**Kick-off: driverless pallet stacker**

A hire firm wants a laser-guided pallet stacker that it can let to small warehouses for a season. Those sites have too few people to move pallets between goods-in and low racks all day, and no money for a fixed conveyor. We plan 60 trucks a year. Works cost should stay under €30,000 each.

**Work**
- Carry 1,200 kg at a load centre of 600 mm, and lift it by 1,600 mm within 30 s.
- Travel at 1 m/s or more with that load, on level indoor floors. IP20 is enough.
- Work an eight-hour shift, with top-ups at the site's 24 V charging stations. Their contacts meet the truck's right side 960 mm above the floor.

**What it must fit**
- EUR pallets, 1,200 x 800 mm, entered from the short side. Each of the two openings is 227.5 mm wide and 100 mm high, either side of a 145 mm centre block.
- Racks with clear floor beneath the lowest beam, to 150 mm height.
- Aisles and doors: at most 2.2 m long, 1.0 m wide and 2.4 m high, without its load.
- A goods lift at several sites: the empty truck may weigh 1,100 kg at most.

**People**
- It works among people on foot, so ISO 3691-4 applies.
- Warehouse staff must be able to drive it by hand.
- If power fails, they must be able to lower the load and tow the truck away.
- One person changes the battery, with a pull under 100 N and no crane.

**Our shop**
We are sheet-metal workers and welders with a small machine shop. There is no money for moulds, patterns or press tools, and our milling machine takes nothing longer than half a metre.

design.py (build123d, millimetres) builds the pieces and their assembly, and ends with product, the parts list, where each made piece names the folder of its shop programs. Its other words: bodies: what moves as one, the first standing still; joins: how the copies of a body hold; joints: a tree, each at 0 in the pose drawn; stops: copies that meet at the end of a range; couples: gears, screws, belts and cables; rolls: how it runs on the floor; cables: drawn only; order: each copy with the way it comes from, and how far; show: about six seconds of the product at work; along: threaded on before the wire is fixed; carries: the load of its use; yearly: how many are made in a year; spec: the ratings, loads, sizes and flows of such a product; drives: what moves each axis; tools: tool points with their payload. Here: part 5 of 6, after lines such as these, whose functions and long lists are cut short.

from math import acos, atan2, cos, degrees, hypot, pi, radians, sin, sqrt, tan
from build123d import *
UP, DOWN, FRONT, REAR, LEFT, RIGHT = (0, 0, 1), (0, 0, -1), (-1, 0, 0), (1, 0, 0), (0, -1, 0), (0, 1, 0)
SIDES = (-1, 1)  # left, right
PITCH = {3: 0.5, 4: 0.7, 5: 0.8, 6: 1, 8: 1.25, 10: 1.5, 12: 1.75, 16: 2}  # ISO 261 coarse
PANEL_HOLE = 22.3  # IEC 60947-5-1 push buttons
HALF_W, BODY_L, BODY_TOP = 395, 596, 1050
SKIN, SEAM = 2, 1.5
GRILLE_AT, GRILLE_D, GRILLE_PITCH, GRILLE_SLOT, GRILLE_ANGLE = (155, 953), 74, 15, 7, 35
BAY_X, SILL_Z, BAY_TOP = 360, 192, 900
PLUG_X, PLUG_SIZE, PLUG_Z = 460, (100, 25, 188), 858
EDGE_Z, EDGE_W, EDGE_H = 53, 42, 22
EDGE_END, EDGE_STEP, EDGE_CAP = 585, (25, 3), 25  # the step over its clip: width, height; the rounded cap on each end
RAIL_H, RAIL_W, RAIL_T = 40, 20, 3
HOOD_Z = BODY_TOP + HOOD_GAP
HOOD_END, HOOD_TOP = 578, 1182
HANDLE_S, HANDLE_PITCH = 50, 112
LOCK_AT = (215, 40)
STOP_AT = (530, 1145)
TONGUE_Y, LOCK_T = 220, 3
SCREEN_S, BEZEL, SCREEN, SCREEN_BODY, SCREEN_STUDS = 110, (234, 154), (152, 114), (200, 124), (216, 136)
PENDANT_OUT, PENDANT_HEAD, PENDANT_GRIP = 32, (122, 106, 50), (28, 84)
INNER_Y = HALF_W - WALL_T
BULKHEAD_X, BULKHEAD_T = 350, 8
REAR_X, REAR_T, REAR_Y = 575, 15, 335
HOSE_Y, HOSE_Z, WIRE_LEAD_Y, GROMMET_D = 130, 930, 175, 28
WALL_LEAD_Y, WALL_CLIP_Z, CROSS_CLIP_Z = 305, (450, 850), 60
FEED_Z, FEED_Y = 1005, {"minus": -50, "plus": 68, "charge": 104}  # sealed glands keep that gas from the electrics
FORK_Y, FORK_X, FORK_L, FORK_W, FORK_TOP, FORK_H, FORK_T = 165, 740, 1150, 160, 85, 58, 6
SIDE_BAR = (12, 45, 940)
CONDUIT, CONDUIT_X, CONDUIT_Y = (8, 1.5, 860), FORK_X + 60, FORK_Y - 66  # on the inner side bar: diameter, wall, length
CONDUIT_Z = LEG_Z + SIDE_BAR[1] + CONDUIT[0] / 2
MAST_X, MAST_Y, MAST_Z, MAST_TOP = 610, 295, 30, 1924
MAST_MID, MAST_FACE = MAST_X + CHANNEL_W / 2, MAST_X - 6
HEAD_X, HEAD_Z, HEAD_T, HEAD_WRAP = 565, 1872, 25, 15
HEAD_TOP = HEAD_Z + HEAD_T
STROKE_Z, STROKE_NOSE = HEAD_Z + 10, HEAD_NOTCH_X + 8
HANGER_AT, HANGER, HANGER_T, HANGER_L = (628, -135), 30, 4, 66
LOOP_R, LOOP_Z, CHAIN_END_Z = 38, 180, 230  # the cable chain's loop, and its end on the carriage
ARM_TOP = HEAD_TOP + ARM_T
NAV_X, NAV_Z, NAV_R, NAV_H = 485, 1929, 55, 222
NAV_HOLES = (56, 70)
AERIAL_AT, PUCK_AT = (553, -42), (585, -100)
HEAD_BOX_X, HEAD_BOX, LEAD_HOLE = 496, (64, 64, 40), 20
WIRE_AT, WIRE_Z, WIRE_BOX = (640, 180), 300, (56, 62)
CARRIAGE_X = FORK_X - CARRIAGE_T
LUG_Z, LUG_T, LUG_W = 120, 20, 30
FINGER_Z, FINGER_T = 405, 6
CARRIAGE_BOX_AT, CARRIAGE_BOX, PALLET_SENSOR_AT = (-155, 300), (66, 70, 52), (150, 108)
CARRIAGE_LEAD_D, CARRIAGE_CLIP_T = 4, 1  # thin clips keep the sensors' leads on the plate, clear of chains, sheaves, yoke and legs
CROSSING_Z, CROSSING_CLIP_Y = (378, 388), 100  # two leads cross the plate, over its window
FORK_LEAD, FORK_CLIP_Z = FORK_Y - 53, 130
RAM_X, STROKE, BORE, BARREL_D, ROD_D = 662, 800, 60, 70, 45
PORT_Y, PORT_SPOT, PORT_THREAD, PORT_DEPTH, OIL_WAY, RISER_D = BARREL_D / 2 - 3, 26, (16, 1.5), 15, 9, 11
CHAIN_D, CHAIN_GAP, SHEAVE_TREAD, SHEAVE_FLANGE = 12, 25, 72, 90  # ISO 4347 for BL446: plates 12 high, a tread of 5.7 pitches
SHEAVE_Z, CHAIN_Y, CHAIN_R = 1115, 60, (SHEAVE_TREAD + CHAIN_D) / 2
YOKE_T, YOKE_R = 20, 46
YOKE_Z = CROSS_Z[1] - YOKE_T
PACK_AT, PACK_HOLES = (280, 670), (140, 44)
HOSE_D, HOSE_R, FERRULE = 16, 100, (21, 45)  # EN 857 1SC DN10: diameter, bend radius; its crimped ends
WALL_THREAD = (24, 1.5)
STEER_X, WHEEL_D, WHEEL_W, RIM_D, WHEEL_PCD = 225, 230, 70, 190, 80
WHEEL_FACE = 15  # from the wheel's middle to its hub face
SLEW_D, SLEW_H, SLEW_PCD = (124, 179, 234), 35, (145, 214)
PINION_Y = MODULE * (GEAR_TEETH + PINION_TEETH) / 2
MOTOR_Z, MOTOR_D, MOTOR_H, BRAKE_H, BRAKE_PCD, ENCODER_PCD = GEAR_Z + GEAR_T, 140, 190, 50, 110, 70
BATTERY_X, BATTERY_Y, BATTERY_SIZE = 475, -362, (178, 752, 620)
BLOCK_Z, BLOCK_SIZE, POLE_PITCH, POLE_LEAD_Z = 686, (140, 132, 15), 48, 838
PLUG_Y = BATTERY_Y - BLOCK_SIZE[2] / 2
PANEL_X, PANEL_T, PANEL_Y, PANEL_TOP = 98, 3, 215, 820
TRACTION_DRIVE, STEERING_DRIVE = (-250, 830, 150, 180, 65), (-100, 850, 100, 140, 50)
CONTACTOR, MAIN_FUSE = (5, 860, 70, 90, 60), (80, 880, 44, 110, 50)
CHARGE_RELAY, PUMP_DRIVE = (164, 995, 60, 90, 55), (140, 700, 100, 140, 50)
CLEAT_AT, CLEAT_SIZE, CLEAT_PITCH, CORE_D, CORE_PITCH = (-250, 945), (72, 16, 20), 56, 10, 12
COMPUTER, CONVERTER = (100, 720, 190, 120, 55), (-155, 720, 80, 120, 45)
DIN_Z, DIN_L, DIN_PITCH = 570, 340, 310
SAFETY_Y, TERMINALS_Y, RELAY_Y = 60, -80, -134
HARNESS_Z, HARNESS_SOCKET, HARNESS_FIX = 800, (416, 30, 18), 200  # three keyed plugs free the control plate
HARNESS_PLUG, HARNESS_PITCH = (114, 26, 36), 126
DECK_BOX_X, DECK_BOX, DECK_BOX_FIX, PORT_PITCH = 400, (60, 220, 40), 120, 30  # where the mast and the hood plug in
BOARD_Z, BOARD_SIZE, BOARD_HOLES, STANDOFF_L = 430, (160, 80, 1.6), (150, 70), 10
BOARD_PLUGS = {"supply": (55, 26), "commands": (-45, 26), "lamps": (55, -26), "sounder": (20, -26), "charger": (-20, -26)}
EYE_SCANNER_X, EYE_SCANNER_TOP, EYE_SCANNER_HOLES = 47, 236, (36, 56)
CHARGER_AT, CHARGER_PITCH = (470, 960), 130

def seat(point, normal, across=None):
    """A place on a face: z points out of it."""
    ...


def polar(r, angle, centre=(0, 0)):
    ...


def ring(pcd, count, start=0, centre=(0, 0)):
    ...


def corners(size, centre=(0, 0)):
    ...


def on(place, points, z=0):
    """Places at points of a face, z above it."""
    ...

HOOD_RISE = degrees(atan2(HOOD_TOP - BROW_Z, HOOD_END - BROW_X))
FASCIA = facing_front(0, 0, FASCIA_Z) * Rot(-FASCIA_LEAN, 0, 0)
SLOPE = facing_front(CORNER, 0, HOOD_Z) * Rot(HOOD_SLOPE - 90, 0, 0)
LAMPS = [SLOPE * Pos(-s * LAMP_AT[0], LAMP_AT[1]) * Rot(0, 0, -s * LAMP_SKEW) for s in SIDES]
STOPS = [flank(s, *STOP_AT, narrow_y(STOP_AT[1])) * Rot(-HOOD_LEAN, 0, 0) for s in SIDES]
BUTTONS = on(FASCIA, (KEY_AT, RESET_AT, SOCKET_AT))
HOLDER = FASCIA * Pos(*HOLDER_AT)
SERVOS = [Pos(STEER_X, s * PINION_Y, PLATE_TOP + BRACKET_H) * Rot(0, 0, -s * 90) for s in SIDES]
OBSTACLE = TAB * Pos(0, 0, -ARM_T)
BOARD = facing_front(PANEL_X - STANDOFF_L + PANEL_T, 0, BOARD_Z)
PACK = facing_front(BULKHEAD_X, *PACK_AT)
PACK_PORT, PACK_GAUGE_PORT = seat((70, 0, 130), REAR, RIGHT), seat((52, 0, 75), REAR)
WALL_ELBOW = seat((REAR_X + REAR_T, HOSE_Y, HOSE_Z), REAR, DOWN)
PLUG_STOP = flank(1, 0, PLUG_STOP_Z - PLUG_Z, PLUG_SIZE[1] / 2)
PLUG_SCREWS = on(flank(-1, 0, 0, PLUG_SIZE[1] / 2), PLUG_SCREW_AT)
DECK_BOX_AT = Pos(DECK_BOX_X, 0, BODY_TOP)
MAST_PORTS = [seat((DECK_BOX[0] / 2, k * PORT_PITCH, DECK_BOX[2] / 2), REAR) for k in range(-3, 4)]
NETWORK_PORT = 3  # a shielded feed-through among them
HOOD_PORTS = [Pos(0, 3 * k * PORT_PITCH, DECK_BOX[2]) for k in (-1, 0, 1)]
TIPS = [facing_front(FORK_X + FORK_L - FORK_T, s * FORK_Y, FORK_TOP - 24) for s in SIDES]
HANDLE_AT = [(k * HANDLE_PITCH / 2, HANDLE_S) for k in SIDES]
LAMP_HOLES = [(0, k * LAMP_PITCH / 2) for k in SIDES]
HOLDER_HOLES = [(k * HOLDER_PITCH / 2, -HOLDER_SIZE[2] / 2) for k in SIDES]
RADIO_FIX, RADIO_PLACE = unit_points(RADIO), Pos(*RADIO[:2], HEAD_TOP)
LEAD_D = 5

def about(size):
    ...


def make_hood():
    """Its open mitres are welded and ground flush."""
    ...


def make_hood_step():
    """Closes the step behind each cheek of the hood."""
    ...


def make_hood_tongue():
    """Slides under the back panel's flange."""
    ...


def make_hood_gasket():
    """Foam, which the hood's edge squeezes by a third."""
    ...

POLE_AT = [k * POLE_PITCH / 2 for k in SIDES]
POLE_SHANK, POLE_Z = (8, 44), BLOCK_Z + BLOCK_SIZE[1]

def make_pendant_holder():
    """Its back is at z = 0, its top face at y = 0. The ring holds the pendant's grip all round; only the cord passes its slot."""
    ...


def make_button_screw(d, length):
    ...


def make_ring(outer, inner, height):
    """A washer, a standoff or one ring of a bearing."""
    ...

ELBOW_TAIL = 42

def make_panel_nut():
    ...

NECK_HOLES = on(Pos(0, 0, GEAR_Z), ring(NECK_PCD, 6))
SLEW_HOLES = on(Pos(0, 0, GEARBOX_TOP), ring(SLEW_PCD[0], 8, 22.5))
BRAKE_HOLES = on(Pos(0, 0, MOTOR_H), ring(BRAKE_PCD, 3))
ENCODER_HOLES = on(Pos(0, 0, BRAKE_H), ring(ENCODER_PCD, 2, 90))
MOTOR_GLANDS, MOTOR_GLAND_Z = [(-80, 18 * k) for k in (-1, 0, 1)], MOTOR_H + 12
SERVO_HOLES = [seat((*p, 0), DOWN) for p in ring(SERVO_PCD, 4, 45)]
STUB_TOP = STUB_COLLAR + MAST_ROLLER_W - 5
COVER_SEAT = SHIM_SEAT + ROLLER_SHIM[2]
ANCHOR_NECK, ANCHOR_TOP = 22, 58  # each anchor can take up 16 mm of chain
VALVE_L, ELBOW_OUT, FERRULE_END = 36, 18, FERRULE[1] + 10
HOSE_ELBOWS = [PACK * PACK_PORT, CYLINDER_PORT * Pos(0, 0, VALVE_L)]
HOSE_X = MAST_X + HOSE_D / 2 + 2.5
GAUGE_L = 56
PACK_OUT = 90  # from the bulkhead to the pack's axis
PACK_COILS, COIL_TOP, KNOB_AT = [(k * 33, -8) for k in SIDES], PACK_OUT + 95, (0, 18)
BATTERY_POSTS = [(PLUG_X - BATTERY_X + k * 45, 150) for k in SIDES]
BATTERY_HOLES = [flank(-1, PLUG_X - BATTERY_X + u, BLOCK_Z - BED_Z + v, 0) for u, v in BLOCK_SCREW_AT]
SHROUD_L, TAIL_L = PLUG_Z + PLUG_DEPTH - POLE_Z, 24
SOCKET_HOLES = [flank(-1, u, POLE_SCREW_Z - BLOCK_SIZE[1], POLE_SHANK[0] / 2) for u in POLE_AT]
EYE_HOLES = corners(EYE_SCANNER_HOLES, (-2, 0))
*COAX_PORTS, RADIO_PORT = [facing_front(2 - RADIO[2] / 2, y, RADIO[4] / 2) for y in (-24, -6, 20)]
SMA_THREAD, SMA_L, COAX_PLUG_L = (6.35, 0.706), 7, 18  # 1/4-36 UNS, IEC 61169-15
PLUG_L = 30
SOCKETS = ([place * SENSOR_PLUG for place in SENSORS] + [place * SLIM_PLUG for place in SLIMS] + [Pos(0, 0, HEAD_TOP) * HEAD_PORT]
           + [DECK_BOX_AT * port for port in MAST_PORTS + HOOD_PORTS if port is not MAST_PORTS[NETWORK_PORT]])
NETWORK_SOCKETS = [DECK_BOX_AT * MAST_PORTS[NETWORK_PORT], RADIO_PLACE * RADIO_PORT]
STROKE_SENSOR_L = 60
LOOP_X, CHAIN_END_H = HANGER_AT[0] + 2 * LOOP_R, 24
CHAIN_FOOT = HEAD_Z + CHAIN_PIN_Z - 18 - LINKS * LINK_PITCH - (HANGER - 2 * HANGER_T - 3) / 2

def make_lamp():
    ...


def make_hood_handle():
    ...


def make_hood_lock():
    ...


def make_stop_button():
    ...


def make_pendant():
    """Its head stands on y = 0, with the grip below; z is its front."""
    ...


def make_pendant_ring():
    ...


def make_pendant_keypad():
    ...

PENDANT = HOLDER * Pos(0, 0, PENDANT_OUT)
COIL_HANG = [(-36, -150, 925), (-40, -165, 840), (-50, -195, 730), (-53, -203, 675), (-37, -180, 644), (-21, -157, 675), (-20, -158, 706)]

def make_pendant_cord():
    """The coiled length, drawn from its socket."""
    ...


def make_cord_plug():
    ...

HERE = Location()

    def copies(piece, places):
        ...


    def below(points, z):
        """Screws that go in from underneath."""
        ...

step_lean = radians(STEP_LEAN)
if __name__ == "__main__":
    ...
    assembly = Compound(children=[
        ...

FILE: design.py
        *copies(make_panel_nut(), [place * seat((0, 0, -SKIN), DOWN) for place in BUTTONS + STOPS]),  # Panel nut
        HOLDER * make_pendant_holder(),  # Pendant holder-1
        *copies(make_button_screw(6, 16), [HOLDER * place for place in below(HOLDER_HOLES, -SKIN)]),  # Holder screw
        PENDANT * make_pendant(),  # Pendant-1
        PENDANT * make_pendant_ring(),  # Pendant ring-1
        PENDANT * make_pendant_keypad(),  # Pendant keypad-1
        BUTTONS[2] * make_pendant_cord(),  # Pendant cord-1
        BUTTONS[2] * make_cord_plug(),  # Pendant plug-1
        Pos(0, 0, BODY_TOP) * make_hood_gasket(),  # Hood gasket-1
        HERE * make_hood(),  # Hood-1
        *copies(make_hood_step(), [seat((BAY_X + SKIN / 2 / cos(step_lean), 0, HOOD_Z), (s * cos(step_lean), 0, s * sin(step_lean)), (0, s, 0)) for s in SIDES]),  # Hood step
        *copies(make_hood_tongue(), [Pos(HOOD_END, s * TONGUE_Y, HOOD_TOP) * Rot(0, -HOOD_RISE, 0) * Pos(0, 0, -SKIN) for s in SIDES]),  # Hood tongue
        SLOPE * Pos(0, HANDLE_S) * make_hood_handle(),  # Hood handle-1
        *copies(make_button_screw(6, 12), [SLOPE * place for place in below(HANDLE_AT, -SKIN)]),  # Handle screw
        SLOPE * Pos(*LOCK_AT) * make_hood_lock(),  # Hood lock-1
        *copies(make_lamp(), LAMPS),  # Amber lamp
        *copies(make_button_screw(4, 8), [lamp * place for lamp in LAMPS for place in below(LAMP_HOLES, -SKIN)]),  # Lamp screw
        *copies(make_ring(54, PANEL_HOLE, 1), STOPS),  # Stop disc
        *copies(make_stop_button(), STOPS),  # Stop button
    ])


# ---------------------------------------------------------------- cables, hose and chains

def lead(d, *course, finish="black rubber", radius=None):
    """Runs straight from corner to corner and bends at 3.2 diameters, or at the radius; a name among the corners changes the body that carries it."""
    body, nodes = "frame", []
    for item in course:
        if isinstance(item, str):
            body = item
        else:
            nodes.append((body, Vector(item)))
    ways = [(b - a).normalized() for (_, a), (_, b) in zip(nodes, nodes[1:])]
    through = [(*nodes[0], ways[0])]
    for (body, corner), before, after in zip(nodes[1:], ways, ways[1:]):
        reach = (radius or 3.2 * d) * tan(radians(before.get_angle(after) / 2))
        through += [(body, corner - before * reach, before), (body, corner + after * reach, after)][:1 + (reach > 0.01)]
    through.append((*nodes[-1], ways[-1]))
    return {"d": d, "finish": finish, "through": [[body, list(point), list(way)] for body, point, way in through]}


def lift_chain(s):
    """Leaf chain BL446, 44.5 kN, from the yoke over a sheave to the carriage; drawn as a round cable."""
    y, front, back = s * CHAIN_Y, RAM_X - CHAIN_R, RAM_X + CHAIN_R
    course = [["frame", [front, y, YOKE_Z + YOKE_T + ANCHOR_TOP - 6], UP], ["ram", [front, y, SHEAVE_Z], UP], ["ram", [RAM_X, y, SHEAVE_Z + CHAIN_R], REAR],
              ["ram", [back, y, SHEAVE_Z], DOWN], ["carriage", [back, y, LUG_Z + LUG_T + ANCHOR_TOP - 6], DOWN]]
    return {"d": CHAIN_D, "finish": "blackened steel", "through": course}


def out(place, *heights):
    """Points along z of a place."""
    return [(place * Pos(0, 0, z)).position for z in heights]


def top(unit):
    return unit[1] + unit[3] / 2 - 15


def bottom(unit):
    return unit[1] - unit[3] / 2 + 15


def face(unit):
    return BULKHEAD_X - unit[4]


RED = "#b3202a rubber"
OVER_Z, LANE_X, FRONT_LANE_X = 850, 68, 52  # leads pass over the control plate, and drop into its plugs
HARNESS_TOP, HARNESS_FOOT, UNIT_TOP = HARNESS_Z + HARNESS_PLUG[1] / 2, HARNESS_Z - HARNESS_SOCKET[1] / 2, top(COMPUTER)
PLUG_BACK, BOARD_X = PLUG_Y + PLUG_SIZE[1] / 2, BOARD.position.X - BOARD_SIZE[2]
FEED_X, BOX_Z = 309, HEAD_Z - 7
WALL_LEAD_X, WIRE_LEAD_X = REAR_X + REAR_T + LEAD_D / 2 + 2.5, MAST_X + LEAD_D / 2 + 2.5
RELAY_SIDE, PUMP_SIDE = [unit[0] - unit[2] / 2 + 2 for unit in (CHARGE_RELAY, PUMP_DRIVE)]
BOX_FRONT, BOX_BACK = [HEAD_BOX_X + x for x in about(HEAD_BOX[0])]
DECK_FRONT, DECK_LEAD_Z = DECK_BOX_X - DECK_BOX[0] / 2, BODY_TOP + DECK_BOX[2] / 2
CARRIAGE_LEAD_X = CARRIAGE_X - CARRIAGE_CLIP_T - CARRIAGE_LEAD_D / 2
COIL_X, COIL_Y, COIL_Z = BULKHEAD_X - COIL_TOP, [PACK_AT[0] + u for u, _ in PACK_COILS], PACK_AT[1] + PACK_COILS[0][1]
PLUG_ENDS = [place * Pos(0, 0, PLUG_L) for place in SOCKETS]
HEAD_END, RADIO_END = PLUG_ENDS[5], NETWORK_SOCKETS[1] * Pos(0, 0, PLUG_L)
MAST_ENDS, HOOD_ENDS = [[DECK_BOX_AT * port * Pos(0, 0, PLUG_L) for port in ports] for ports in (MAST_PORTS, HOOD_PORTS)]
COAX_ENDS = [RADIO_PLACE * port * Pos(0, 0, COAX_PLUG_L) for port in COAX_PORTS]
HOSE_ENDS = [place * seat((FERRULE_END, 0, z), REAR) for place, z in ((HOSE_ELBOWS[0], ELBOW_OUT), (HOSE_ELBOWS[1], ELBOW_OUT), (WALL_ELBOW, HOSE_X - REAR_X - REAR_T))]
TWIST_Z, ARCH_Z, ENCODER_TOP = 715, 1050, MOTOR_Z + MOTOR_H + BRAKE_H + 42


def to_plate(y, z=OVER_Z):
    """Over the control plate, and down into one of its plugs."""
    return (LANE_X, y, z), (LANE_X, y, HARNESS_TOP)


def from_board(name, x):
    u, v = BOARD_PLUGS[name]
    return (BOARD_X, -u, BOARD_Z + v), (x, -u, BOARD_Z + v)


def from_mast(y, z, port, x=560):
    """Through the back panel and under the hood, to its plug on the deck box."""
    return (MAST_FACE, y, z), (x, y, z), *out(MAST_ENDS[port], x - 510, 0)


def from_hood(port):
    """Down into its plug on top of the deck box."""
    return out(HOOD_ENDS[port], 24, 0)


def along_wall(s):
    """Up the rear wall, through two clips."""
    return (WALL_LEAD_X, s * WALL_LEAD_Y, 330), (WALL_LEAD_X, s * WALL_LEAD_Y, 950), (MAST_FACE, s * 286, 1020)


def along_fork(s):
    """Through a clip, under the plate beside the leg, and through the conduit to the tip."""
    bar_end = FORK_X + SIDE_BAR[2] + 10
    return (*[(CARRIAGE_LEAD_X, s * FORK_LEAD, z) for z in (FORK_CLIP_Z + 30, 55)], (FORK_X + 10, s * FORK_LEAD, 72),
            (CONDUIT_X - 15, s * CONDUIT_Y, CONDUIT_Z), (bar_end, s * CONDUIT_Y, CONDUIT_Z), *out(TIPS[s > 0], 80, 30))


def motor_core(k):
    """From the drive through the cleat, in an arch to the steering axis, and down it into a gland of the motor: 0.7 m of it take the twist."""
    x, y, z = BULKHEAD_X - CLEAT_SIZE[2] / 2, CLEAT_AT[0] - k * CORE_PITCH, ARCH_Z + (k + 1) * 13
    axis, (u, v) = polar(9, 180 - 120 * k, (STEER_X, 0)), MOTOR_GLANDS[k + 1]
    gland_z = MOTOR_Z + MOTOR_GLAND_Z
    return lead(CORE_D, (x, y, top(TRACTION_DRIVE)), (x, y, z), (*axis, z), "turret", (*axis, TWIST_Z), (STEER_X + u, v, gland_z + 62), (STEER_X + u, v, gland_z))


def chain_loop(d, y, top_z, end_z, **more):
    """Down from the mast head, through a loop that rises with the ram, and up to the carriage."""
    x = HANGER_AT[0]
    course = [["frame", [x, y, top_z], DOWN], ["ram", [x, y, LOOP_Z], DOWN], ["ram", [x + LOOP_R, y, LOOP_Z - LOOP_R], REAR], ["ram", [LOOP_X, y, LOOP_Z], UP], ["carriage", [LOOP_X, y, end_z], UP]]
    return {"d": d, "finish": "black rubber", "through": course, **more}

# Rails
#   B+   battery, 24 V 210 Ah: posts, socket, plug, 250 A fuse; 35 mm2 (d 12)
#   C+   charging contacts, 100 A, through the charging contactor and its fuse to B+; dead until the computer closes it; 25 mm2 (d 10)
#   K+   B+ behind the main contactor. The drives are set to draw 245 A at most from it, all at once: traction 120 A (35 mm2),
#        pump 100 A (25 mm2), steering 25 A (10 mm2, d 8); the currents in their names are peaks on the motor's side
#   KEY  B+ through the 15 A fuse and the control relay, which the key alone closes and opens: the converter, and the three drives'
#        logic and precharge. With the key off, nothing draws on the battery
#   WAKE C+ on the charger's side of its contactor, through a 15 A fuse and the relay module's diode, to the converter only: on its charger
#        the truck starts its computer and takes charge, with the key off or the battery flat; the diode keeps the bare contacts dead
#   24C  the converter, 24 V 10 A, to the fused terminals: computer, safety controller, output board, and through the deck box the mast and radio
# The traction drive meters the battery. At 30 % charge the computer sends the truck to its charger; at 20 % it blocks lifting only, and
#   leaves travel, lowering, pendant and charging alive. Without any power, the pack's knob lowers the forks and the brake's lever frees the wheel
# Drivers
#   traction motor: traction drive, three single cores of 25 mm2 (d 10)
#   steering servo with its resolver: steering drive, hybrid cable (d 9)
#   pump motor and proportional lowering valve (1 A): pump drive, which ramps both and lets the forks creep
#   brake (1 A), seat valve (1 A), main contactor coil (1 A), all drives' safe torque off: safety controller, each switched in both poles and read back
#   charging contactor coil (0.5 A), two lamps, sounder: output board, switched by the computer
# Inputs, each fed with 24C through its own cable
#   safety controller: two stop buttons, contact strip, safety scanner, key, reset, pendant; motor encoder (looped on to the traction drive),
#     steering encoder, height encoder, pressure sensor
#     - it picks the scanner's field by speed and steering angle, and holds the truck to 0.3 m/s forks first or with the forks over 300 mm
#     - it stops lifting above 11.2 MPa (overload), and lowering below 0.25 MPa (slack chains, where the ram alone gives 0.07)
#       Hoses, elbows and burst valve lose 0.16 MPa with oil at 10 C: the sensor then reads 10.4 at the rated load, and 0.53 with empty forks coming down
#     - a stop opens the main contactor and the torque-off inputs, drops the brake and shuts both lowering valves, either of which holds the load
#   computer: drives (CAN), display, three mast sensors, head box (navigation and obstacle scanners, two slim sensors, stroke sensor, and
#     the carriage box with two fork tip sensors and the pallet sensor)
#   radio, on the mast head: each aerial has its own 50 ohm coaxial lead and plug. Its Ethernet goes to the head box's switch, and with the
#     scanners' down one shielded lead (d 6), through the deck box's feed-through straight to the computer
# Mast, skirt and hood plug into the deck box, and the harness into the control plate, so that each comes off with its wiring
# A lead of several cores is one cable; lugs, and the plugs of the bought units, are left out
cables = [
    *[lift_chain(s) for s in SIDES],
    # hoses, 18 MPa: pack to rear wall, and on to the cylinder
    lead(HOSE_D, *out(HOSE_ENDS[0], 0, 60), (262, HOSE_Y, HOSE_Z), (REAR_X - FERRULE[1], HOSE_Y, HOSE_Z), radius=HOSE_R),
    lead(HOSE_D, *out(HOSE_ENDS[2], 0, 370), *out(HOSE_ENDS[1], 60, 0), radius=HOSE_R),
    lead(1, (*WIRE_AT, WIRE_Z + 8), "carriage", (*WIRE_AT, FINGER_Z + FINGER_T), finish="steel"),  # height wire; the ferrule that holds it in the finger is left out

    # battery power
    *[lead(12, "battery", *[(x, y, POLE_LEAD_Z) for x, y in ((BATTERY_X + u, BATTERY_Y + v - 11), (BATTERY_X + u, -259), (PLUG_X + pole, -309), (PLUG_X + pole, PLUG_Y + TAIL_L))])
      for (u, v), pole in zip(BATTERY_POSTS, POLE_AT)],
    lead(12, "plug", (PLUG_X + 20, PLUG_BACK, FEED_Z), "frame", (PLUG_X + 20, FEED_Y["plus"], FEED_Z), (FEED_X, FEED_Y["plus"], FEED_Z), (FEED_X, FEED_Y["plus"], top(MAIN_FUSE)), finish=RED),
    lead(12, (325, MAIN_FUSE[0], bottom(MAIN_FUSE)), (325, MAIN_FUSE[0], 785), (325, 0, 785), (325, 0, bottom(CONTACTOR)), finish=RED),
    lead(12, (310, -12, top(CONTACTOR)), (310, -12, 955), (310, -200, 955), (310, -200, top(TRACTION_DRIVE)), finish=RED),
    lead(10, (face(CONTACTOR), 26, 840), (256, 26, 840), (256, 112, 735), (face(PUMP_DRIVE), 112, 735), finish=RED),
    lead(8, (face(CONTACTOR), -18, 845), (262, -18, 845), (262, -72, 845), (face(STEERING_DRIVE), -72, 845), finish=RED),
    lead(12, "plug", (PLUG_X - 20, PLUG_BACK, FEED_Z), "frame", *[(x, y, FEED_Z) for x, y in ((PLUG_X - 20, FEED_Y["minus"]), (FEED_X, FEED_Y["minus"]), (FEED_X, -300))], (FEED_X, -300, top(TRACTION_DRIVE))),
    lead(10, (320, -200, bottom(TRACTION_DRIVE)), (320, -200, 685), (320, PUMP_SIDE, 685)),
    *[lead(d, (320, -177, z), (320, -148, z)) for d, z in ((8, 880), (6, 830))],  # minus; logic supply, CAN and torque off
    lead(6, (338, -70, bottom(STEERING_DRIVE)), (338, -70, 735), (338, PUMP_SIDE, 735)),
    lead(10, (CHARGER_AT[0] + 8, HALF_W, CHARGER_AT[1]), (CHARGER_AT[0] + 8, -100, CHARGER_AT[1]), "plug", (PLUG_X, -314, FEED_Z - 20), (PLUG_X, PLUG_BACK, FEED_Z - 20)),
    lead(10, (CHARGER_AT[0] - 8, HALF_W, CHARGER_AT[1]), (CHARGER_AT[0] - 8, 330, CHARGER_AT[1]), *[(x, FEED_Y["charge"], FEED_Z) for x in (440, 312)], (312, RELAY_SIDE, FEED_Z), finish=RED),
    lead(10, (335, RELAY_SIDE, 975), (335, 94, 975), (335, 94, top(MAIN_FUSE)), finish=RED),

    # motors
    *[motor_core(k) for k in (-1, 0, 1)],
    *[lead(5, "turret", *start, (STEER_X + r, 0, TWIST_Z + 15), "frame", (STEER_X + r, 0, z), (STEER_X + r, 40, z), (185, 40, z), (160, lane, z), (160, lane, OVER_Z), *to_plate(lane)) for start, r, z, lane in (
        ([(STEER_X + 14, 0, ENCODER_TOP)], 14, 975, 20),  # encoder
        ([(STEER_X + 46, 0, ENCODER_TOP - 42), (STEER_X + 46, 0, 680)], 22, 990, 6))],  # brake
    lead(9, *out(SERVOS[0] * Pos(0, -18), 200, 280), (325, -100, 725), (325, -100, bottom(STEERING_DRIVE))),
    lead(6, *out(SERVOS[1], 70), (STEER_X, PINION_Y, OVER_Z - 12), (150, 122, OVER_Z - 12), *to_plate(122, OVER_Z - 12)),
    *[lead(10, (x, y, top(PUMP_DRIVE)), (x, y, z), (*polar(57, angle, (BULKHEAD_X - PACK_OUT, PACK_AT[0])), z), finish=finish) for x, y, z, angle, finish in (
        (315, 178, 805, -62, RED), (335, 160, 845, -58, "black rubber"))],
    lead(5, (320, 170, bottom(PUMP_DRIVE)), (320, 170, 600), (142, 170, 600), (142, COIL_Y[0], COIL_Z), (COIL_X, COIL_Y[0], COIL_Z)),
    lead(5, (COIL_X, COIL_Y[1], COIL_Z), (135, COIL_Y[1], COIL_Z), (135, COIL_Y[1], OVER_Z), (135, 176, OVER_Z), *to_plate(176)),
    lead(5, *out(PACK * PACK_GAUGE_PORT, GAUGE_L, GAUGE_L + 22), (190, 150, PACK_AT[1]), (190, 150, OVER_Z), *to_plate(150)),

    # the harness: supply, the charger's tap, logic supply, CAN, torque off, contactor coil, and two leads from the deck box
    lead(5, (face(MAIN_FUSE), MAIN_FUSE[0], 865), *to_plate(MAIN_FUSE[0], 865), finish=RED),
    lead(5, (face(CHARGE_RELAY), 145, 985), (205, 136, 985), (205, 136, 865), *to_plate(136, 865), finish=RED),
    lead(5, (face(TRACTION_DRIVE), -180, OVER_Z), *to_plate(-180)),
    lead(5, (face(TRACTION_DRIVE), -195, 838), (200, -195, 838), (150, -162, 838), *to_plate(-162, 838), finish=RED),
    lead(6, (face(STEERING_DRIVE), -120, 865), *to_plate(-120, 865)),
    lead(5, (face(STEERING_DRIVE), -96, 838), *to_plate(-96, 838)),
    lead(5, (face(CONTACTOR), 34, 865), *to_plate(34, 865)),
    *[lead(d, (DECK_FRONT, y, DECK_LEAD_Z), (175, y, DECK_LEAD_Z), (175, y, OVER_Z), *to_plate(y)) for d, y in ((8, 50), (8, 104))],
    lead(6, *[(x, 92, z) for x, z in ((DECK_FRONT, DECK_LEAD_Z), (175, DECK_LEAD_Z), (175, OVER_Z), (22, OVER_Z), (22, COMPUTER[1] + 20), (PANEL_X - COMPUTER[4], COMPUTER[1] + 20))]),  # Ethernet

    # on the control plate
    *[lead(d, (86, y, HARNESS_FOOT), (86, y, UNIT_TOP)) for d, y in ((5, -170), (8, 100))],
    lead(8, (88, -2, HARNESS_FOOT), (88, -2, DIN_Z + 48)),
    lead(5, (88, -105, HARNESS_FOOT), (88, -105, 660), (88, RELAY_Y + 4, 635), (88, RELAY_Y + 4, DIN_Z + 45), finish=RED),
    lead(5, (86, -75, HARNESS_FOOT), (86, -75, 700), (53, -75, 655), (53, RELAY_Y + 4, 655), (53, RELAY_Y + 4, DIN_Z + 45), finish=RED),
    lead(5, (64, RELAY_Y, DIN_Z + 45), (64, RELAY_Y, bottom(CONVERTER)), finish=RED),
    lead(5, (75, -155, bottom(CONVERTER)), (75, -155, 640), (75, -105, 640), (75, -105, DIN_Z + 35)),
    lead(5, (80, -50, DIN_Z + 35), (80, -50, 640), (80, 30, 640), (80, 30, bottom(COMPUTER))),
    lead(5, (70, TERMINALS_Y + 40, DIN_Z), (70, SAFETY_Y - 67.5, DIN_Z)),
    lead(6, (70, 100, bottom(COMPUTER)), (70, 100, DIN_Z + 48)),

    # output board
    lead(5, *from_board("supply", 66), (66, -BOARD_PLUGS["supply"][0], DIN_Z - 35)),
    lead(5, *from_board("commands", 66), (66, 150, BOARD_Z + BOARD_PLUGS["commands"][1]), (66, 150, bottom(COMPUTER))),
    lead(4, *from_board("charger", 55), (55, 20, 365), (55, 232, 365), (126, 232, 365), (126, 232, 900), (200, 160, 1012), (face(CHARGE_RELAY), 160, 1012)),
    lead(5, *from_board("sounder", 55), (55, -20, 365), (55, -238, 365), (155, -238, 365), (155, -300, GRILLE_AT[1]), (GRILLE_AT[0], 45 - INNER_Y, GRILLE_AT[1])),
    lead(4, *from_board("lamps", 65), (65, -228, BOARD_Z - 26), (140, -228, BOARD_Z - 26), (200, -300, 950),
         *[(x, y, BODY_TOP + 12) for x, y in ((200, -300), (DECK_BOX_X - 20, -300), (DECK_BOX_X - 20, -DECK_BOX[1] / 2))]),

    # hood: its leads lie in loops, so that it can be lifted far enough to pull their plugs
    lead(4, *out(LAMPS[0] * Pos(2.2, 0), 0, -35), (440, -315, 1100), (440, 0, 1100), (440, 0, 1144), *from_hood(1)),
    lead(4, *out(LAMPS[0] * Pos(-2.2, 0), 0, -18), *out(LAMPS[1], -18, 0)),
    *[lead(5, *out(stop, -40, -70), *[(x, s * y, 1144) for x, y in ((STOP_AT[0], 40), (470, 40), (470, 290), (DECK_BOX_X, 290))], *from_hood(s + 1)) for stop, s in zip(STOPS, SIDES)],

    # skirt, safety scanner and controls
    lead(LEAD_D, *[(x, y, EDGE_Z) for x, y in ((EDGE_END + 18, HALF_W + RAIL_T), (EDGE_END + 18, 330))], (WALL_LEAD_X, WALL_LEAD_Y, 110), *along_wall(1),
         *from_mast(286, 1082, 6, 545)),
    lead(6, (36, 40, EYE_SCANNER_TOP - 30), (36, 120, EYE_SCANNER_TOP - 30), (36, 120, 380), (22, 145, 440), (22, 145, HARNESS_Z), (PANEL_X - HARNESS_SOCKET[2] - HARNESS_PLUG[2], 145, HARNESS_Z)),
    *[lead(4, *out(place, -36, -58), (FRONT_LANE_X, y, z), (FRONT_LANE_X, y, HARNESS_TOP)) for place, y, z in zip(BUTTONS, (150, 170, -135), (875, 855, 845))],
    lead(6, *out(FASCIA * Pos(30, SCREEN_S), -38, -75), (115, -30, OVER_Z), *to_plate(-30)),
    lead(5, COIL_HANG[-1], (-17, -170, 770), *[(PENDANT * Pos(0, -PENDANT_GRIP[1] - s, 0)).position for s in (45, 0)]),

    # mast
    lead(LEAD_D, (WIRE_LEAD_X, WIRE_LEAD_Y, WIRE_Z), (WIRE_LEAD_X, WIRE_LEAD_Y, 900), (MAST_FACE, 200, 950), (MAST_FACE, 257, 1030), *from_mast(257, 1082, 2, 574)),
    lead(4, *out(PLUG_ENDS[0], 0, 20), (MAST_FACE, -300, 1190), (MAST_FACE, -270, 1135), *from_mast(-270, 1095, 1, 570)),
    lead(LEAD_D, *out(PLUG_ENDS[1], 0, 20), (WALL_LEAD_X, -WALL_LEAD_Y, 256), *along_wall(-1), *from_mast(-286, 1082, 0, 550)),
    lead(4, *out(PLUG_ENDS[2], 0, 20), (MAST_FACE, 305, 1330), (MAST_FACE, 286, 1280), *from_mast(286, 1105, 5, 550)),
    lead(8, (BOX_BACK, 22, BOX_Z), (585, 22, BOX_Z), (585, 276, BOX_Z), (MAST_FACE, 276, 1790), *from_mast(276, 1115, 4, 552)),
    lead(6, (BOX_BACK, 13, BOX_Z), (595, 13, BOX_Z), (595, 266, BOX_Z), (MAST_FACE, 266, 1790), *from_mast(266, 1125, NETWORK_PORT, 566)),  # Ethernet
    lead(6, (NAV_X, 0, NAV_Z), (NAV_X, 0, HEAD_TOP)),
    lead(3, (*AERIAL_AT, NAV_Z - 10), (*AERIAL_AT, ARM_TOP + 6), (AERIAL_AT[0], 50, ARM_TOP + 6), *out(COAX_ENDS[0], 16, 0)),  # coaxial
    lead(3, (*PUCK_AT, HEAD_TOP - 12), (*PUCK_AT, BOX_Z - 10), (PUCK_AT[0], 90, BOX_Z - 10), (530, 125, BOX_Z - 10), *out(COAX_ENDS[1], 24, 0)),  # coaxial
    lead(5, *out(RADIO_END, 0, 22), (HEAD_BOX_X, 170, BOX_Z - 1), (HEAD_BOX_X, HEAD_BOX[1] / 2, BOX_Z - 1)),
    lead(4, (STROKE_NOSE - STROKE_SENSOR_L, 0, STROKE_Z), (BOX_BACK, 0, STROKE_Z)),
    lead(4, *out(OBSTACLE * seat((31, 10, -20), REAR), 0, 14), (BOX_FRONT, 10, HEAD_TOP - 10)),
    lead(4, *out(PLUG_ENDS[4], 0, 18), (HEAD_BOX_X - 10, -25, HEAD_Z - 62), (HEAD_BOX_X - 10, -25, HEAD_TOP - HEAD_BOX[2])),
    lead(4, *out(PLUG_ENDS[3], 0, 15), (MAST_FACE, -158, HEAD_Z - 114), *[(MAST_FACE, HANGER_AT[1], z) for z in (HEAD_Z - 80, BOX_Z + 3)],
         (595, -26, BOX_Z + 3), (BOX_BACK, -26, BOX_Z + 3)),  # climbs along the hanger, beside its sensor's beam

    # carriage: from the head box over the mast head, and down the cable chain, which bends its lead at 7.6 diameters
    lead(LEAD_D, *[(x, y, HEAD_TOP + 8.5) for x, y in ((HANGER_AT[0] - 13, HANGER_AT[1]), (555, HANGER_AT[1]), (545, -70))], (545, -70, HEAD_Z - 22), (578, -36, HEAD_Z - 22), *out(HEAD_END, 20, 0)),
    chain_loop(LEAD_D, HANGER_AT[1], HEAD_TOP - ELBOW_TAIL, CARRIAGE_BOX_AT[1] - CARRIAGE_BOX[1] / 2),
    *[chain_loop(6, HANGER_AT[1] + s * 8, CHAIN_FOOT, CHAIN_END_Z - CHAIN_END_H / 2, finish="#2a2826 plastic") for s in SIDES],  # the rolling links' two side bands
    lead(CARRIAGE_LEAD_D, "carriage", (680, CARRIAGE_BOX_AT[0] + 33, 320), (680, -FORK_LEAD + 8, 320), *along_fork(-1)),
    *[lead(CARRIAGE_LEAD_D, "carriage", (x, -140, CARRIAGE_BOX_AT[1] + 35), (x, -140, z), (CARRIAGE_LEAD_X, -CROSSING_CLIP_Y - 12, z), (CARRIAGE_LEAD_X, CROSSING_CLIP_Y + 20, z), *rest) for x, z, rest in (
        (700, CROSSING_Z[0], along_fork(1)),
        (710, CROSSING_Z[1], [(672, PALLET_SENSOR_AT[0], CROSSING_Z[1]), (672, *PALLET_SENSOR_AT), (CARRIAGE_X - 30, *PALLET_SENSOR_AT)]))],
]

# ---------------------------------------------------------------- the product

CREAM, BLACK, ZINC = "#e9e3d6 paint", "#2c2d31 paint", "zinc steel"
DARK, BLUE, GREY, RUBBER = "#1d1d1f plastic", "#2f78cc plastic", "#9a9da2 plastic", "#161617 rubber"
S235, S355, DC01, C45, ALLOY, FREE = "mild steel S235", "structural steel S355", "steel DC01", "steel C45", "alloy steel 42CrMo4", "free-cutting steel 11SMnPb30"

# Each mast roller carries 19.6 kN at the rated load and presses with 775 MPa, at any height; with 815 where the overload stop acts
MADE = {
    (S355, BLACK): ["Base plate", "Rear wall", "Drive shelf", "Steering plate", "Leg", "Leg cheek", "Left upright", "Right upright", "Crossmember", "Yoke", "Mast head", "Head gusset",
                    "Carriage plate", "Fork", "Side bar", "Heel cheek", "Top bar", "Roller plate", "Chain lug", "Cylinder base", "Cylinder barrel", "Barrel collar", "Carriage rib", "Scanner arm",
                    "Mast cap", "Plate bearer", "Towing eye"],
    (S235, BLACK): ["Bulkhead", "Shelf web", "Caster shelf", "Kerb", "Front frame", "Chain hanger", "Foot guard", "Sensor plate", "Lead conduit", "Front rail", "Side rail", "Scanner cradle", "Plug guide", "Wire finger",
                    "Bed rail", "Front guide", "Rear guide", "Chain keeper"],
    (S235, CREAM): ["Left wall", "Right wall", "Battery tray", "Deck", "Lock bracket", "Hatch", "Hatch strap", "Gate stop", "Door hook", "Cover tab"],
    (DC01, CREAM): ["Left cover", "Right cover", "Door", "Valance", "Fascia", "Hood", "Hood step", "Hood tongue", "Back panel"],
    (DC01, "#141415 paint"): ["Slot liner"],
    (S235, ZINC): ["Cover strap", "Strap packer", "Corner clamp", "Pinion cap"],
    (S355, ZINC): ["Rocker", "Gear bracket", "Battery gate"],
    (S355, "steel"): ["Stop tube"],
    (C45, "blackened steel"): ["Roller axle", "Bogie pin", "Crosshead"],
    (ALLOY, "blackened steel"): ["Ring gear", "Pinion", "Sheave axle", "Sheave"],  # from bar that is sold quenched and tempered
    (FREE, ZINC): ["Sheave spacer", "Axle cap", "Gate pivot"],
    ("hardened shaft steel", "chrome"): ["Piston rod"],
    ("ductile iron", "cast iron"): ["Piston", "Rod gland"],
    ("foam", "#3a3a3c rubber"): ["Hood gasket"],
    ("aluminium 6061-T6", "aluminium"): ["Levelling plate", "Levelling post"],
    ("galvanised steel DX51D", ZINC): ["Control plate"],
    ("PP", GREY): ["Contact block"],  # bears battery acid
    ("acetal (POM)", DARK): ["Gate spacer", "Pendant holder", "Lead clamp"],
    ("FR4", "green"): ["Output board"],
}

# Screws in turret, wheels, bogies, mast caps, ram and gate pivot are set with thread locker, which is left out
STANDARD = {
    "ISO4762 M3x8": ["Board screw"], "ISO4762 M4x10": ["Encoder screw"], "ISO4762 M5x12": ["Carriage box screw", "Safety scanner screw", "Height encoder screw", "Chain end screw"],
    "ISO4762 M5x14": ["Servo screw", "Pinion screw"], "ISO4762 M5x25": ["Cleat screw"], "ISO4762 M5x30": ["Gland screw"],
    "ISO4762 M6x12": ["Power unit screw"], "ISO4762 M6x20": ["Control plate screw", "Navigation screw"],
    "ISO4762 M6x30": ["Cradle screw", "Levelling screw"], "ISO4762 M6x60": ["Brake screw"],
    "ISO4762 M8x20": ["Bracket screw", "Axle screw", "Pack screw", "Arm screw"], "ISO4762 M8x30": ["Motor screw"], "ISO4762 M10x16": ["Caster screw"],
    "ISO4762 M10x45": ["Turret screw", "Slewing screw"], "ISO4762 M12x25": ["Wheel bolt"], "ISO4762 M12x35": ["Mast bolt"], "ISO4762 M12x40": ["Plate bolt"], "ISO4762 M16x40": ["Piston screw"],
    "ISO7380 M4x8": ["Cable chain screw", "Lamp screw"], "ISO7380 M4x6": ["Fascia screw"], "ISO7380 M4x20": ["Reflector screw", "Hanger sensor screw", "Lead clamp screw"],
    "ISO7380 M4x25": ["Head sensor screw"], "ISO7380 M4x30": ["Mast sensor screw"], "ISO7380 M5x6": ["Rail screw"], "ISO7380 M5x8": ["Side rail screw", "Deck box screw"],
    "ISO7380 M5x10": ["Obstacle screw", "Control unit screw", "Hatch screw", "Tab screw", "Clip screw", "Carriage clip screw", "Harness screw"], "ISO7380 M5x12": ["Sensor plate screw", "Head box screw", "Liner screw", "Strap screw", "Radio screw"],
    "ISO7380 M5x16": ["Sounder screw", "Charging screw"], "ISO7380 M6x12": ["Skirt screw", "Handle screw", "Door screw"], "ISO7380 M6x16": ["Holder screw", "Guide screw", "Keeper screw"], "ISO7380 M6x20": ["Mast cap screw"],
    "ISO7380 M8x16": ["Guard screw", "Pivot screw"], "ISO7380 M4x10": ["Socket screw"], "ISO2338 6x16": ["Bracket dowel"],
    "ISO10642 M4x10": ["Plug screw"], "ISO10642 M6x25": ["Block screw"], "ISO10642 M8x35": ["Gear screw"], "ISO10642 M10x45": ["Cylinder screw"],
    "ISO4026 M4x10": ["Axle lock screw"], "ISO4026 M5x10": ["Pin screw"], "ISO4026 M6x16": ["Rocking pin"], "ISO4026 M8x12": ["Crosshead screw"], "ISO4026 M10x20": ["Thrust screw"],
    "ISO4035 M10": ["Thrust nut"], "ISO4032 M4": ["Display nut", "Grip nut"], "ISO4032 M6": ["Guide nut"], "ISO4032 M12": ["Anchor nut"], "ISO4035 M12": ["Anchor lock nut"],
    "ISO4035 M12x1": ["Stroke sensor nut"], "CLINCH M5": ["Control plate nut"], "CLINCH M6": ["Door nut", "Lock nut", "Cradle nut"],
    "STANDOFF M3x10": ["Board standoff"],
    "BEARING 6204": ["Roller bearing inner", "Roller bearing outer"],
}

COUNT = {
    2: ["Shelf web", "Caster shelf", "Hatch strap", "Leg", "Bogie pin", "Caster plate", "Caster fork", "Caster wheel", "Encoder screw", "Gear bracket", "Pinion", "Pinion key",
        "Pinion cap", "Pinion screw", "Crossmember", "Head gusset", "Fork", "Heel cheek", "Roller plate", "Chain lug", "Sheave spacer", "Sheave", "Sheave circlip",
        "Axle cap", "Axle screw", "Arm screw", "Slim sensor", "Hanger sensor screw", "Head sensor screw", "Reflector screw", "Head box screw", "Stroke sensor nut",
        "Height encoder screw", "Cable chain screw", "Carriage box screw", "Fork tip sensor", "Socket screw", "Thrust screw", "Charging screw", "Rail screw",
        "Cradle screw", "Sounder screw", "Liner screw", "Cover strap", "Strap packer", "Hatch", "Side rail", "Corner clamp", "Corner edge", "Side edge", "Door grip",
        "Door screw", "Holder screw", "Hood step", "Hood tongue", "Handle screw", "Amber lamp", "Stop disc", "Stop button", "Door hook", "Lead slot edging",
        "Door nut", "Cradle nut", "Cover tab", "Tab screw", "Lead clamp screw", "Lead conduit", "Carriage rib", "Bed rail", "Front guide", "Rear guide",
        "Hose elbow", "Keeper screw", "Chain end screw", "Plug screw", "Cleat screw", "Deck box screw", "Harness screw", "Strip end plug", "Thrust nut", "Mast cap", "Plate bearer", "Plate pin",
        "Radio screw", "Coax plug", "Network plug"],
    3: ["Brake screw", "Levelling post", "Levelling screw", "Sensor plate", "Mast sensor", "Mast sensor window", "Feed gland", "Harness plug"],
    4: ["Leg cheek", "Rocker", "Roller axle", "Roller hub", "Roller tyre", "Pin screw", "Rocking pin", "Motor screw", "Bracket screw", "Bracket dowel", "Side bar",
        "Chain anchor", "Anchor lock nut", "Anchor nut", "Sheave bearing inner", "Sheave bearing outer", "Pack screw", "Navigation screw", "Obstacle screw", "Block screw",
        "Guide screw", "Control plate screw", "Safety scanner screw", "Strap screw", "Hatch screw", "Display nut", "Lamp screw", "Guide nut", "Grip nut", "Strap washer", "Side rail screw",
        "Mast roller stub", "Mast roller", "Mast roller washer", "Mast roller shim", "Mast roller cover", "Plate shim", "Plate bolt", "Guide pad"],
    5: ["Wheel bolt", "Panel nut", "Lead clip"],
    6: ["Gear screw", "Control unit screw", "Mast sensor screw", "Fascia screw", "Board standoff", "Board screw", "Clip screw", "Bed axle", "Bed roller", "Carriage clip", "Carriage clip screw"],
    8: ["Roller bearing inner", "Roller bearing outer", "Caster screw", "Turret screw", "Slewing screw", "Servo screw", "Mast bolt", "Mast cap screw", "Gland screw", "Axle lock screw", "Axle washer"],
    9: ["Skirt screw"],
    10: ["Control plate nut"],
    12: ["Sensor plate screw"],
    15: ["Sensor plug"],
    18: ["Power unit screw"],
}


def each(*names):
    """All copies of these pieces; a name with a number stands for that one copy."""
    counts = {name: count for count, group in COUNT.items() for name in group}
    return [copy for name in names for copy in ([name] if name[-1].isdigit() else [f"{name}-{k + 1}" for k in range(counts.get(name, 1))])]


def threads(size, depth, places, male=False, pitch=None):
    """Threads that run from each place along its -z."""
    places = [p if isinstance(p, Location) else Pos(*p) for p in places]
    return [{"male": male, "d": size, "pitch": pitch or PITCH[size], "from": list(p.position), "to": list((p * Pos(0, 0, -depth)).position)} for p in places]


def bought(name, finish, grams, threaded=(), material="steel", **more):
    return {"bought": name, "finish": finish, "material": material, "grams": grams, **({"threads": list(threaded)} if threaded else {}), **more}


GEARBOX = "helical-bevel wheel gearbox 30:1, 300 N m, tapered rollers, lip seal"
MOTOR = "AC traction motor 24 V 1.5 kW, 3000 rpm"
BRAKE = "spring-applied brake 24 V 25 W, 8 N m, with latching hand release"  # 240 N m at the wheel: under the gearbox's rating, and under the tyre's grip forks first
SERVO = "servo motor 24 V 400 W with planetary gearbox 40:1, and a 10 mm hexagon on its rear shaft end"
ABSOLUTE = "absolute multiturn encoder 24 V, CANopen, 60 mm bearing flange"
SLEWING = "sealed four-point slewing bearing 124 x 234 x 35"
CASTER = "sprung stabiliser castor 125 x 50, polyurethane, 400 kg, set to 100 kg"  # so the drive wheel keeps 420 kg or more
COMBINED = "combined mast bearing 71.5 x 35 with adjustable side roller and weld stub 35, 45 kN"
DRIVE_WHEEL = "drive wheel 230 x 70, polyurethane cast on iron, five holes on 80, 1200 kg"
LOAD_ROLLER = "load roller 80 x 70, polyurethane cast on steel, for 6204 bearings, 600 kg"
SHEAVE_BALLS = "double-row ball bearing 4205-2RS, 25 x 52 x 18, C0 14.6 kN"
HYDRAULIC = ("hydraulic power pack 24 V 2 kW, 2.7 mL/rev, 6 L tank of HVLP 32, with check valve, relief valve set to 12 MPa, "
             "seat valve and compensated proportional lowering valve in series, and manual lowering valve")
CONVEYOR = "conveyor roller 40 x 150 on ball bearings, with axle, 120 kg"
EDGE = "safety edge 42 x 22 with contact strip and 8.2 kohm resistor, steel-cored clip for 3 mm, vulcanised to a frame"
SIDE_EYE = "photoelectric distance sensor 24 V 2 W, plug M12"
NAV = "navigation laser scanner 24 V 36 W, 360 degrees"
TILTED = "obstacle laser scanner 24 V 4 W"
PLUG = "keyed battery plug 320 A, crimped silver-plated contacts, with pull handle"
SCREEN_UNIT = "touch panel 7.5 inch, 24 V 9 W"
HAND = "hand control pendant 24 V with hold-to-run key, coiled cord and plug"
PANEL_THREAD = threads(22, 12, [(0, 0)], True, 1.5)
PORT_STUD = threads(PORT_THREAD[0], 12, [(0, 0)], True, PORT_THREAD[1])


def m12_sockets(places):
    return threads(12, 10, [place * Pos(0, 0, 10) for place in places], True, 1)


UNITS = {
    "Gearbox case": bought(GEARBOX, "#3c4650 paint", 16000, threads(10, 17, SLEW_HOLES) + threads(8, 20, NECK_HOLES), "cast iron"),
    "Gearbox output": bought(GEARBOX, "steel", 3700, threads(12, WHEEL_FACE, on(Pos(0, 0, WHEEL_FACE), ring(WHEEL_PCD, 5)))),
    "Gearbox layshaft": bought(GEARBOX, "steel", 1900),
    "Gearbox input": bought(GEARBOX, "steel", 450),
    "Wheel centre": bought(DRIVE_WHEEL, "cast iron", 5000, material="ductile iron"),
    "Drive tyre": bought(DRIVE_WHEEL, "#c8823c plastic", 1100, material="polyurethane"),
    "Roller hub": bought(LOAD_ROLLER, "steel", 730),
    "Roller tyre": bought(LOAD_ROLLER, "#c8823c plastic", 180, material="polyurethane"),
    "Axle washer": bought("shim ring DIN 988 20 x 28 x 1.5", "steel", 3.5),
    "Slewing inner ring": bought(SLEWING, "steel", 3000),
    "Slewing outer ring": bought(SLEWING, "steel", 4000, threads(10, SLEW_H - 5, on(Pos(0, 0, SLEW_H), ring(SLEW_PCD[1], 8, 22.5)))),
    "Traction stator": bought(MOTOR, "aluminium", 10500, threads(6, 16, BRAKE_HOLES), "aluminium"),
    "Traction rotor": bought(MOTOR, "steel", 5000),
    "Brake magnet": bought(BRAKE, ZINC, 3200, threads(4, 12, ENCODER_HOLES)),
    "Brake disc": bought(BRAKE, "dark grey", 250),
    "Brake lever": bought(BRAKE, "#b81c18 paint", 180),
    "Motor encoder": bought("two-channel safety encoder 24 V, 12 mm blind hollow shaft", BLUE, 300, material="aluminium"),
    "Steering servo": bought(SERVO, BLACK, 2500, threads(5, 12, SERVO_HOLES), "aluminium"),
    "Servo shaft": bought(SERVO, "steel", 120, threads(5, 14, [seat((0, 0, 1), DOWN)])),
    "Steering encoder": bought(ABSOLUTE, BLUE, 500, threads(5, 12, SERVO_HOLES), "aluminium"),
    "Encoder shaft": bought(ABSOLUTE, "steel", 120, threads(5, 14, [seat((0, 0, 1), DOWN)])),
    "Plate shim": bought("laminated shim washer 13 x 32 x 2, layers of 0.1", "steel", 10),
    "Plate pin": bought("slotted spring pin ISO 8752 10 x 40", "blackened steel", 15, material="spring steel"),
    "Pinion key": bought("parallel key DIN 6885 B 5 x 5 x 18", "steel", 4),
    "Caster plate": bought(CASTER, ZINC, 600),
    "Caster fork": bought(CASTER, ZINC, 2200),
    "Caster wheel": bought(CASTER, "#c8823c plastic", 1500, material="polyurethane"),
    "Mast roller stub": bought(COMBINED, "steel", 360, threads(16, 18, [(0, 0, STUB_TOP)], False, 1.5), S355),
    "Mast roller washer": bought(COMBINED, "steel", 24),
    "Mast roller shim": bought("shim pack 17 x 47 x 1.5, leaves of 0.1 and 0.5", "steel", 18),
    "Mast roller cover": bought(COMBINED, "steel", 80, threads(16, COVER_SEAT - STUB_TOP + 16, [(0, 0, COVER_SEAT)], True, 1.5)),
    "Mast roller": bought(COMBINED, "steel", 780),
    "Sheave bearing inner": bought(SHEAVE_BALLS, "steel", 50),
    "Sheave bearing outer": bought(SHEAVE_BALLS, "steel", 110),
    "Bed axle": bought(CONVEYOR, ZINC, 230),
    "Bed roller": bought(CONVEYOR, ZINC, 400),
    "Chain anchor": bought("anchor bolt M12 for leaf chain BL446, with pin", "blackened steel", 150, threads(12, ANCHOR_NECK + 46, [(0, 0, ANCHOR_NECK)], True)),
    "Sheave circlip": bought("internal circlip DIN 472 52 x 2", "blackened steel", 8, material="spring steel", flexible=True),
    "Gate spring": bought("disc spring DIN 2093 31.5 x 16.3 x 0.8", "blackened steel", 4, material="spring steel", flexible=True),
    "Bulkhead grommet": bought("sealing grommet for a 16 hose, in a 28 hole in 8 mm plate", RUBBER, 8, material="rubber EPDM"),
    "Feed gland": bought("cable gland M20 x 1.5, IP68, for 8 to 13 mm", GREY, 10, threads(20, 8, [(0, 0)], True, 1.5), "PA6"),
    "Core cleat": bought("cable cleat for three cores of 10 mm", DARK, 22, material="PA6"),
    "Lead slot edging": bought("grommet strip for 2 mm sheet", RUBBER, 7, material="rubber EPDM"),
    "Front edge": bought(EDGE, "#3a3a3c rubber", 560, material="rubber EPDM"),
    "Corner edge": bought(EDGE, "#3a3a3c rubber", 140, material="rubber EPDM"),
    "Side edge": bought(EDGE, "#3a3a3c rubber", 460, material="rubber EPDM"),
    "Contact strip": bought(EDGE, RUBBER, 200, material="TPE"),
    "Strip end plug": bought(EDGE, "#3a3a3c rubber", 28, material="rubber EPDM"),
    "Hose clip": bought("rubber-lined P-clip 16 x 12, DIN 3016", ZINC, 9),
    "Lead clip": bought("rubber-lined P-clip 5 x 12, DIN 3016", ZINC, 5),
    "Carriage clip": bought("vinyl-dipped steel P-clip 4 x 12", DARK, 3),
    "Guide pad": bought("self-adhesive foam pad 14 x 16 x 6", RUBBER, 0.3, material="foam"),
    "Wall pad": bought("self-adhesive foam pad 22 x 24 x 11", RUBBER, 1.2, material="foam"),
    "Strap washer": bought("washer ISO 7093 M5, 15 x 1.2", "blackened steel", 1.5),
    "Piston seal": bought("piston U-ring 60 x 50 x 7.3, fabric-backed NBR, 25 MPa", "#2a6f5a rubber", 6, material="rubber NBR"),
    "Guide band": bought("split guide band 60 x 57 x 9.6, bronze-filled PTFE", "#7a5a34 plastic", 8, material="PTFE", flexible=True),
    "Guide ring": bought("split rod guide ring 45 x 48 x 14.8, bronze-filled PTFE", "#7a5a34 plastic", 10, material="PTFE", flexible=True),
    "Breather": bought("sintered bronze breather M5", "brass", 3, threads(5, 5, [(0, 0)], True), "brass"),
    "Bonded seal": bought("bonded seal washer 16.7 x 24 x 1.5", ZINC, 3),
    "Elbow connector": bought("right-angle bulkhead connector M16, 8 poles", "brass", 35, threads(16, 12, [(0, 0)], True, 1.5), "brass"),
    "Rod wiper": bought("snap-in rod wiper 45 x 53 x 5, ISO 6195 A, NBR", "#2a6f5a rubber", 6, material="rubber NBR"),
    "Burst valve": bought("hose burst valve M16 x 1.5 with captive face seal, shuts at 16 L/min, 35 MPa", ZINC, 95, PORT_STUD + threads(PORT_THREAD[0], 13, [(0, 0, VALVE_L)], False, PORT_THREAD[1])),
    "Hose elbow": bought("swivel elbow M16 x 1.5 with crimped hose end DN10, 35 MPa", ZINC, 160, PORT_STUD),
    "Wall elbow": bought("bulkhead elbow M24 x 1.5 with two hose ends DN10, 35 MPa", ZINC, 320, threads(WALL_THREAD[0], REAR_T, [(0, 0)], True, WALL_THREAD[1])),
    "Pressure sensor": bought("two-channel pressure sensor 24 V, 25 MPa, M14 x 1.5", "steel", 120, threads(14, 12, [(0, 0)], True, 1.5)),
    "Power pack": bought(HYDRAULIC, "#30343a paint", 21000, threads(PORT_THREAD[0], 13, [PACK_PORT], False, PORT_THREAD[1]) + threads(14, 13, [PACK_GAUGE_PORT], False, 1.5)),
    "Lowering knob": bought(HYDRAULIC, "#b81c18 plastic", 20, material="PA6"),
    "Battery": bought("lead-acid traction battery 24 V 210 Ah in steel case, with lifting eyes and central filling line", "#232325 paint", 195000, threads(6, 13, BATTERY_HOLES)),
    "Contact socket": bought("keyed battery socket 320 A, acid-proof, crimped silver-plated contacts for 35 mm2", DARK, 180, threads(4, POLE_SHANK[0], SOCKET_HOLES), "PP-GF30"),
    "Battery plug": bought(PLUG, "#a4a9b3 plastic", 550, threads(4, 12, PLUG_SCREWS) + threads(8, 14, [PLUG_STOP]), "PP-GF30"),
    "Plug stop screw": bought("shoulder screw ISO 7379, shoulder 10 x 16, thread M8", "blackened steel", 22, threads(8, 13, [(0, 0)], True)),
    "Plug handle": bought(PLUG, "#9c1c1c plastic", 30, material="PA6-GF30"),
    "Charging contacts": bought("charging contact plate 24 V 100 A, two poles", "brass", 500, material="PA6-GF30"),
    "Traction drive": bought("AC motor controller 24 V 200 A with safe torque off, CANopen", "#3d4148 paint", 1700, material="aluminium"),
    "Steering drive": bought("servo drive 24 V 50 A with input fuse and safe torque off, CANopen", "#3d4148 paint", 700, material="aluminium"),

    "Pump drive": bought("DC pump controller 24 V 150 A with proportional valve output and safe torque off, CANopen", "#3d4148 paint", 800, material="aluminium"),
    "Main contactor": bought("sealed main contactor 250 A, coil 24 V, with mirror contact", DARK, 650, material="PA6-GF30"),
    "Charging contactor": bought("sealed charging contactor 150 A with 125 A fuse, and a 15 A fused tap on the charger's side, coil 24 V", DARK, 480, material="PA6-GF30"),
    "Main fuse": bought("fuse holder with strip fuses 250 A and 15 A", DARK, 180, material="PA6-GF30"),
    "Vehicle computer": bought("vehicle computer 24 V 20 W, CAN and two Ethernet ports", "aluminium", 1300, material="aluminium"),
    "Radio": bought("dual-band WLAN client 24 V 5 W, two RP-SMA sockets, M12 socket for Ethernet and supply", BLACK, 250,
                    threads(SMA_THREAD[0], SMA_L, [port * Pos(0, 0, SMA_L) for port in COAX_PORTS], True, SMA_THREAD[1]) + m12_sockets([RADIO_PORT]), "aluminium"),
    "Coax plug": bought("coaxial plug RP-SMA, 50 ohm, crimped to its aerial's lead", "brass", 3, threads(SMA_THREAD[0], SMA_L - 2, [(0, 0, SMA_L)], False, SMA_THREAD[1]), "brass"),
    "Network plug": bought("shielded cable plug M12 for Ethernet, Y-coded", "nickel", 30, threads(12, 8, [(0, 0, 10)], False, 1), "zinc"),
    "DC converter": bought("isolated DC converter 24 V to 24 V 240 W", "aluminium", 600, material="aluminium"),
    "DIN rail": bought("top-hat rail EN 60715 35 x 7.5", ZINC, 110),
    "Safety controller": bought("two-channel safety controller 24 V 8 W, rail clip", "#e8c21c plastic", 600, material="PC"),
    "Fuse terminals": bought("fused distribution terminals 24 V 10 A, rail clip", GREY, 200, material="PA6"),
    "Control relay": bought("key relay module 24 V 20 A, with a second input through a diode, rail clip", GREY, 120, material="PA6"),
    "Harness socket": bought("socket strip, three keyed sockets of 24 poles, 16 A", GREY, 260, material="PA6-GF30"),
    "Harness plug": bought("keyed plug of 24 poles, 16 A, with latch and cable grip", DARK, 90, material="PA6-GF30"),
    "Deck junction box": bought("junction box 24 V, nine keyed M12 sockets and a shielded M12 Ethernet feed-through", DARK, 450, m12_sockets(MAST_PORTS + HOOD_PORTS), "PA6"),
    "Safety scanner": bought("safety laser scanner 24 V 6 W, 270 degrees", DARK, 800, threads(5, 10, EYE_HOLES), "aluminium"),
    "Navigation scanner foot": bought(NAV, "#26272b paint", 600, threads(6, 12, [seat((*p, 0), DOWN) for p in corners(NAV_HOLES)]), "aluminium"),
    "Navigation scanner housing": bought(NAV, "#2f78cc paint", 1400, material="aluminium"),
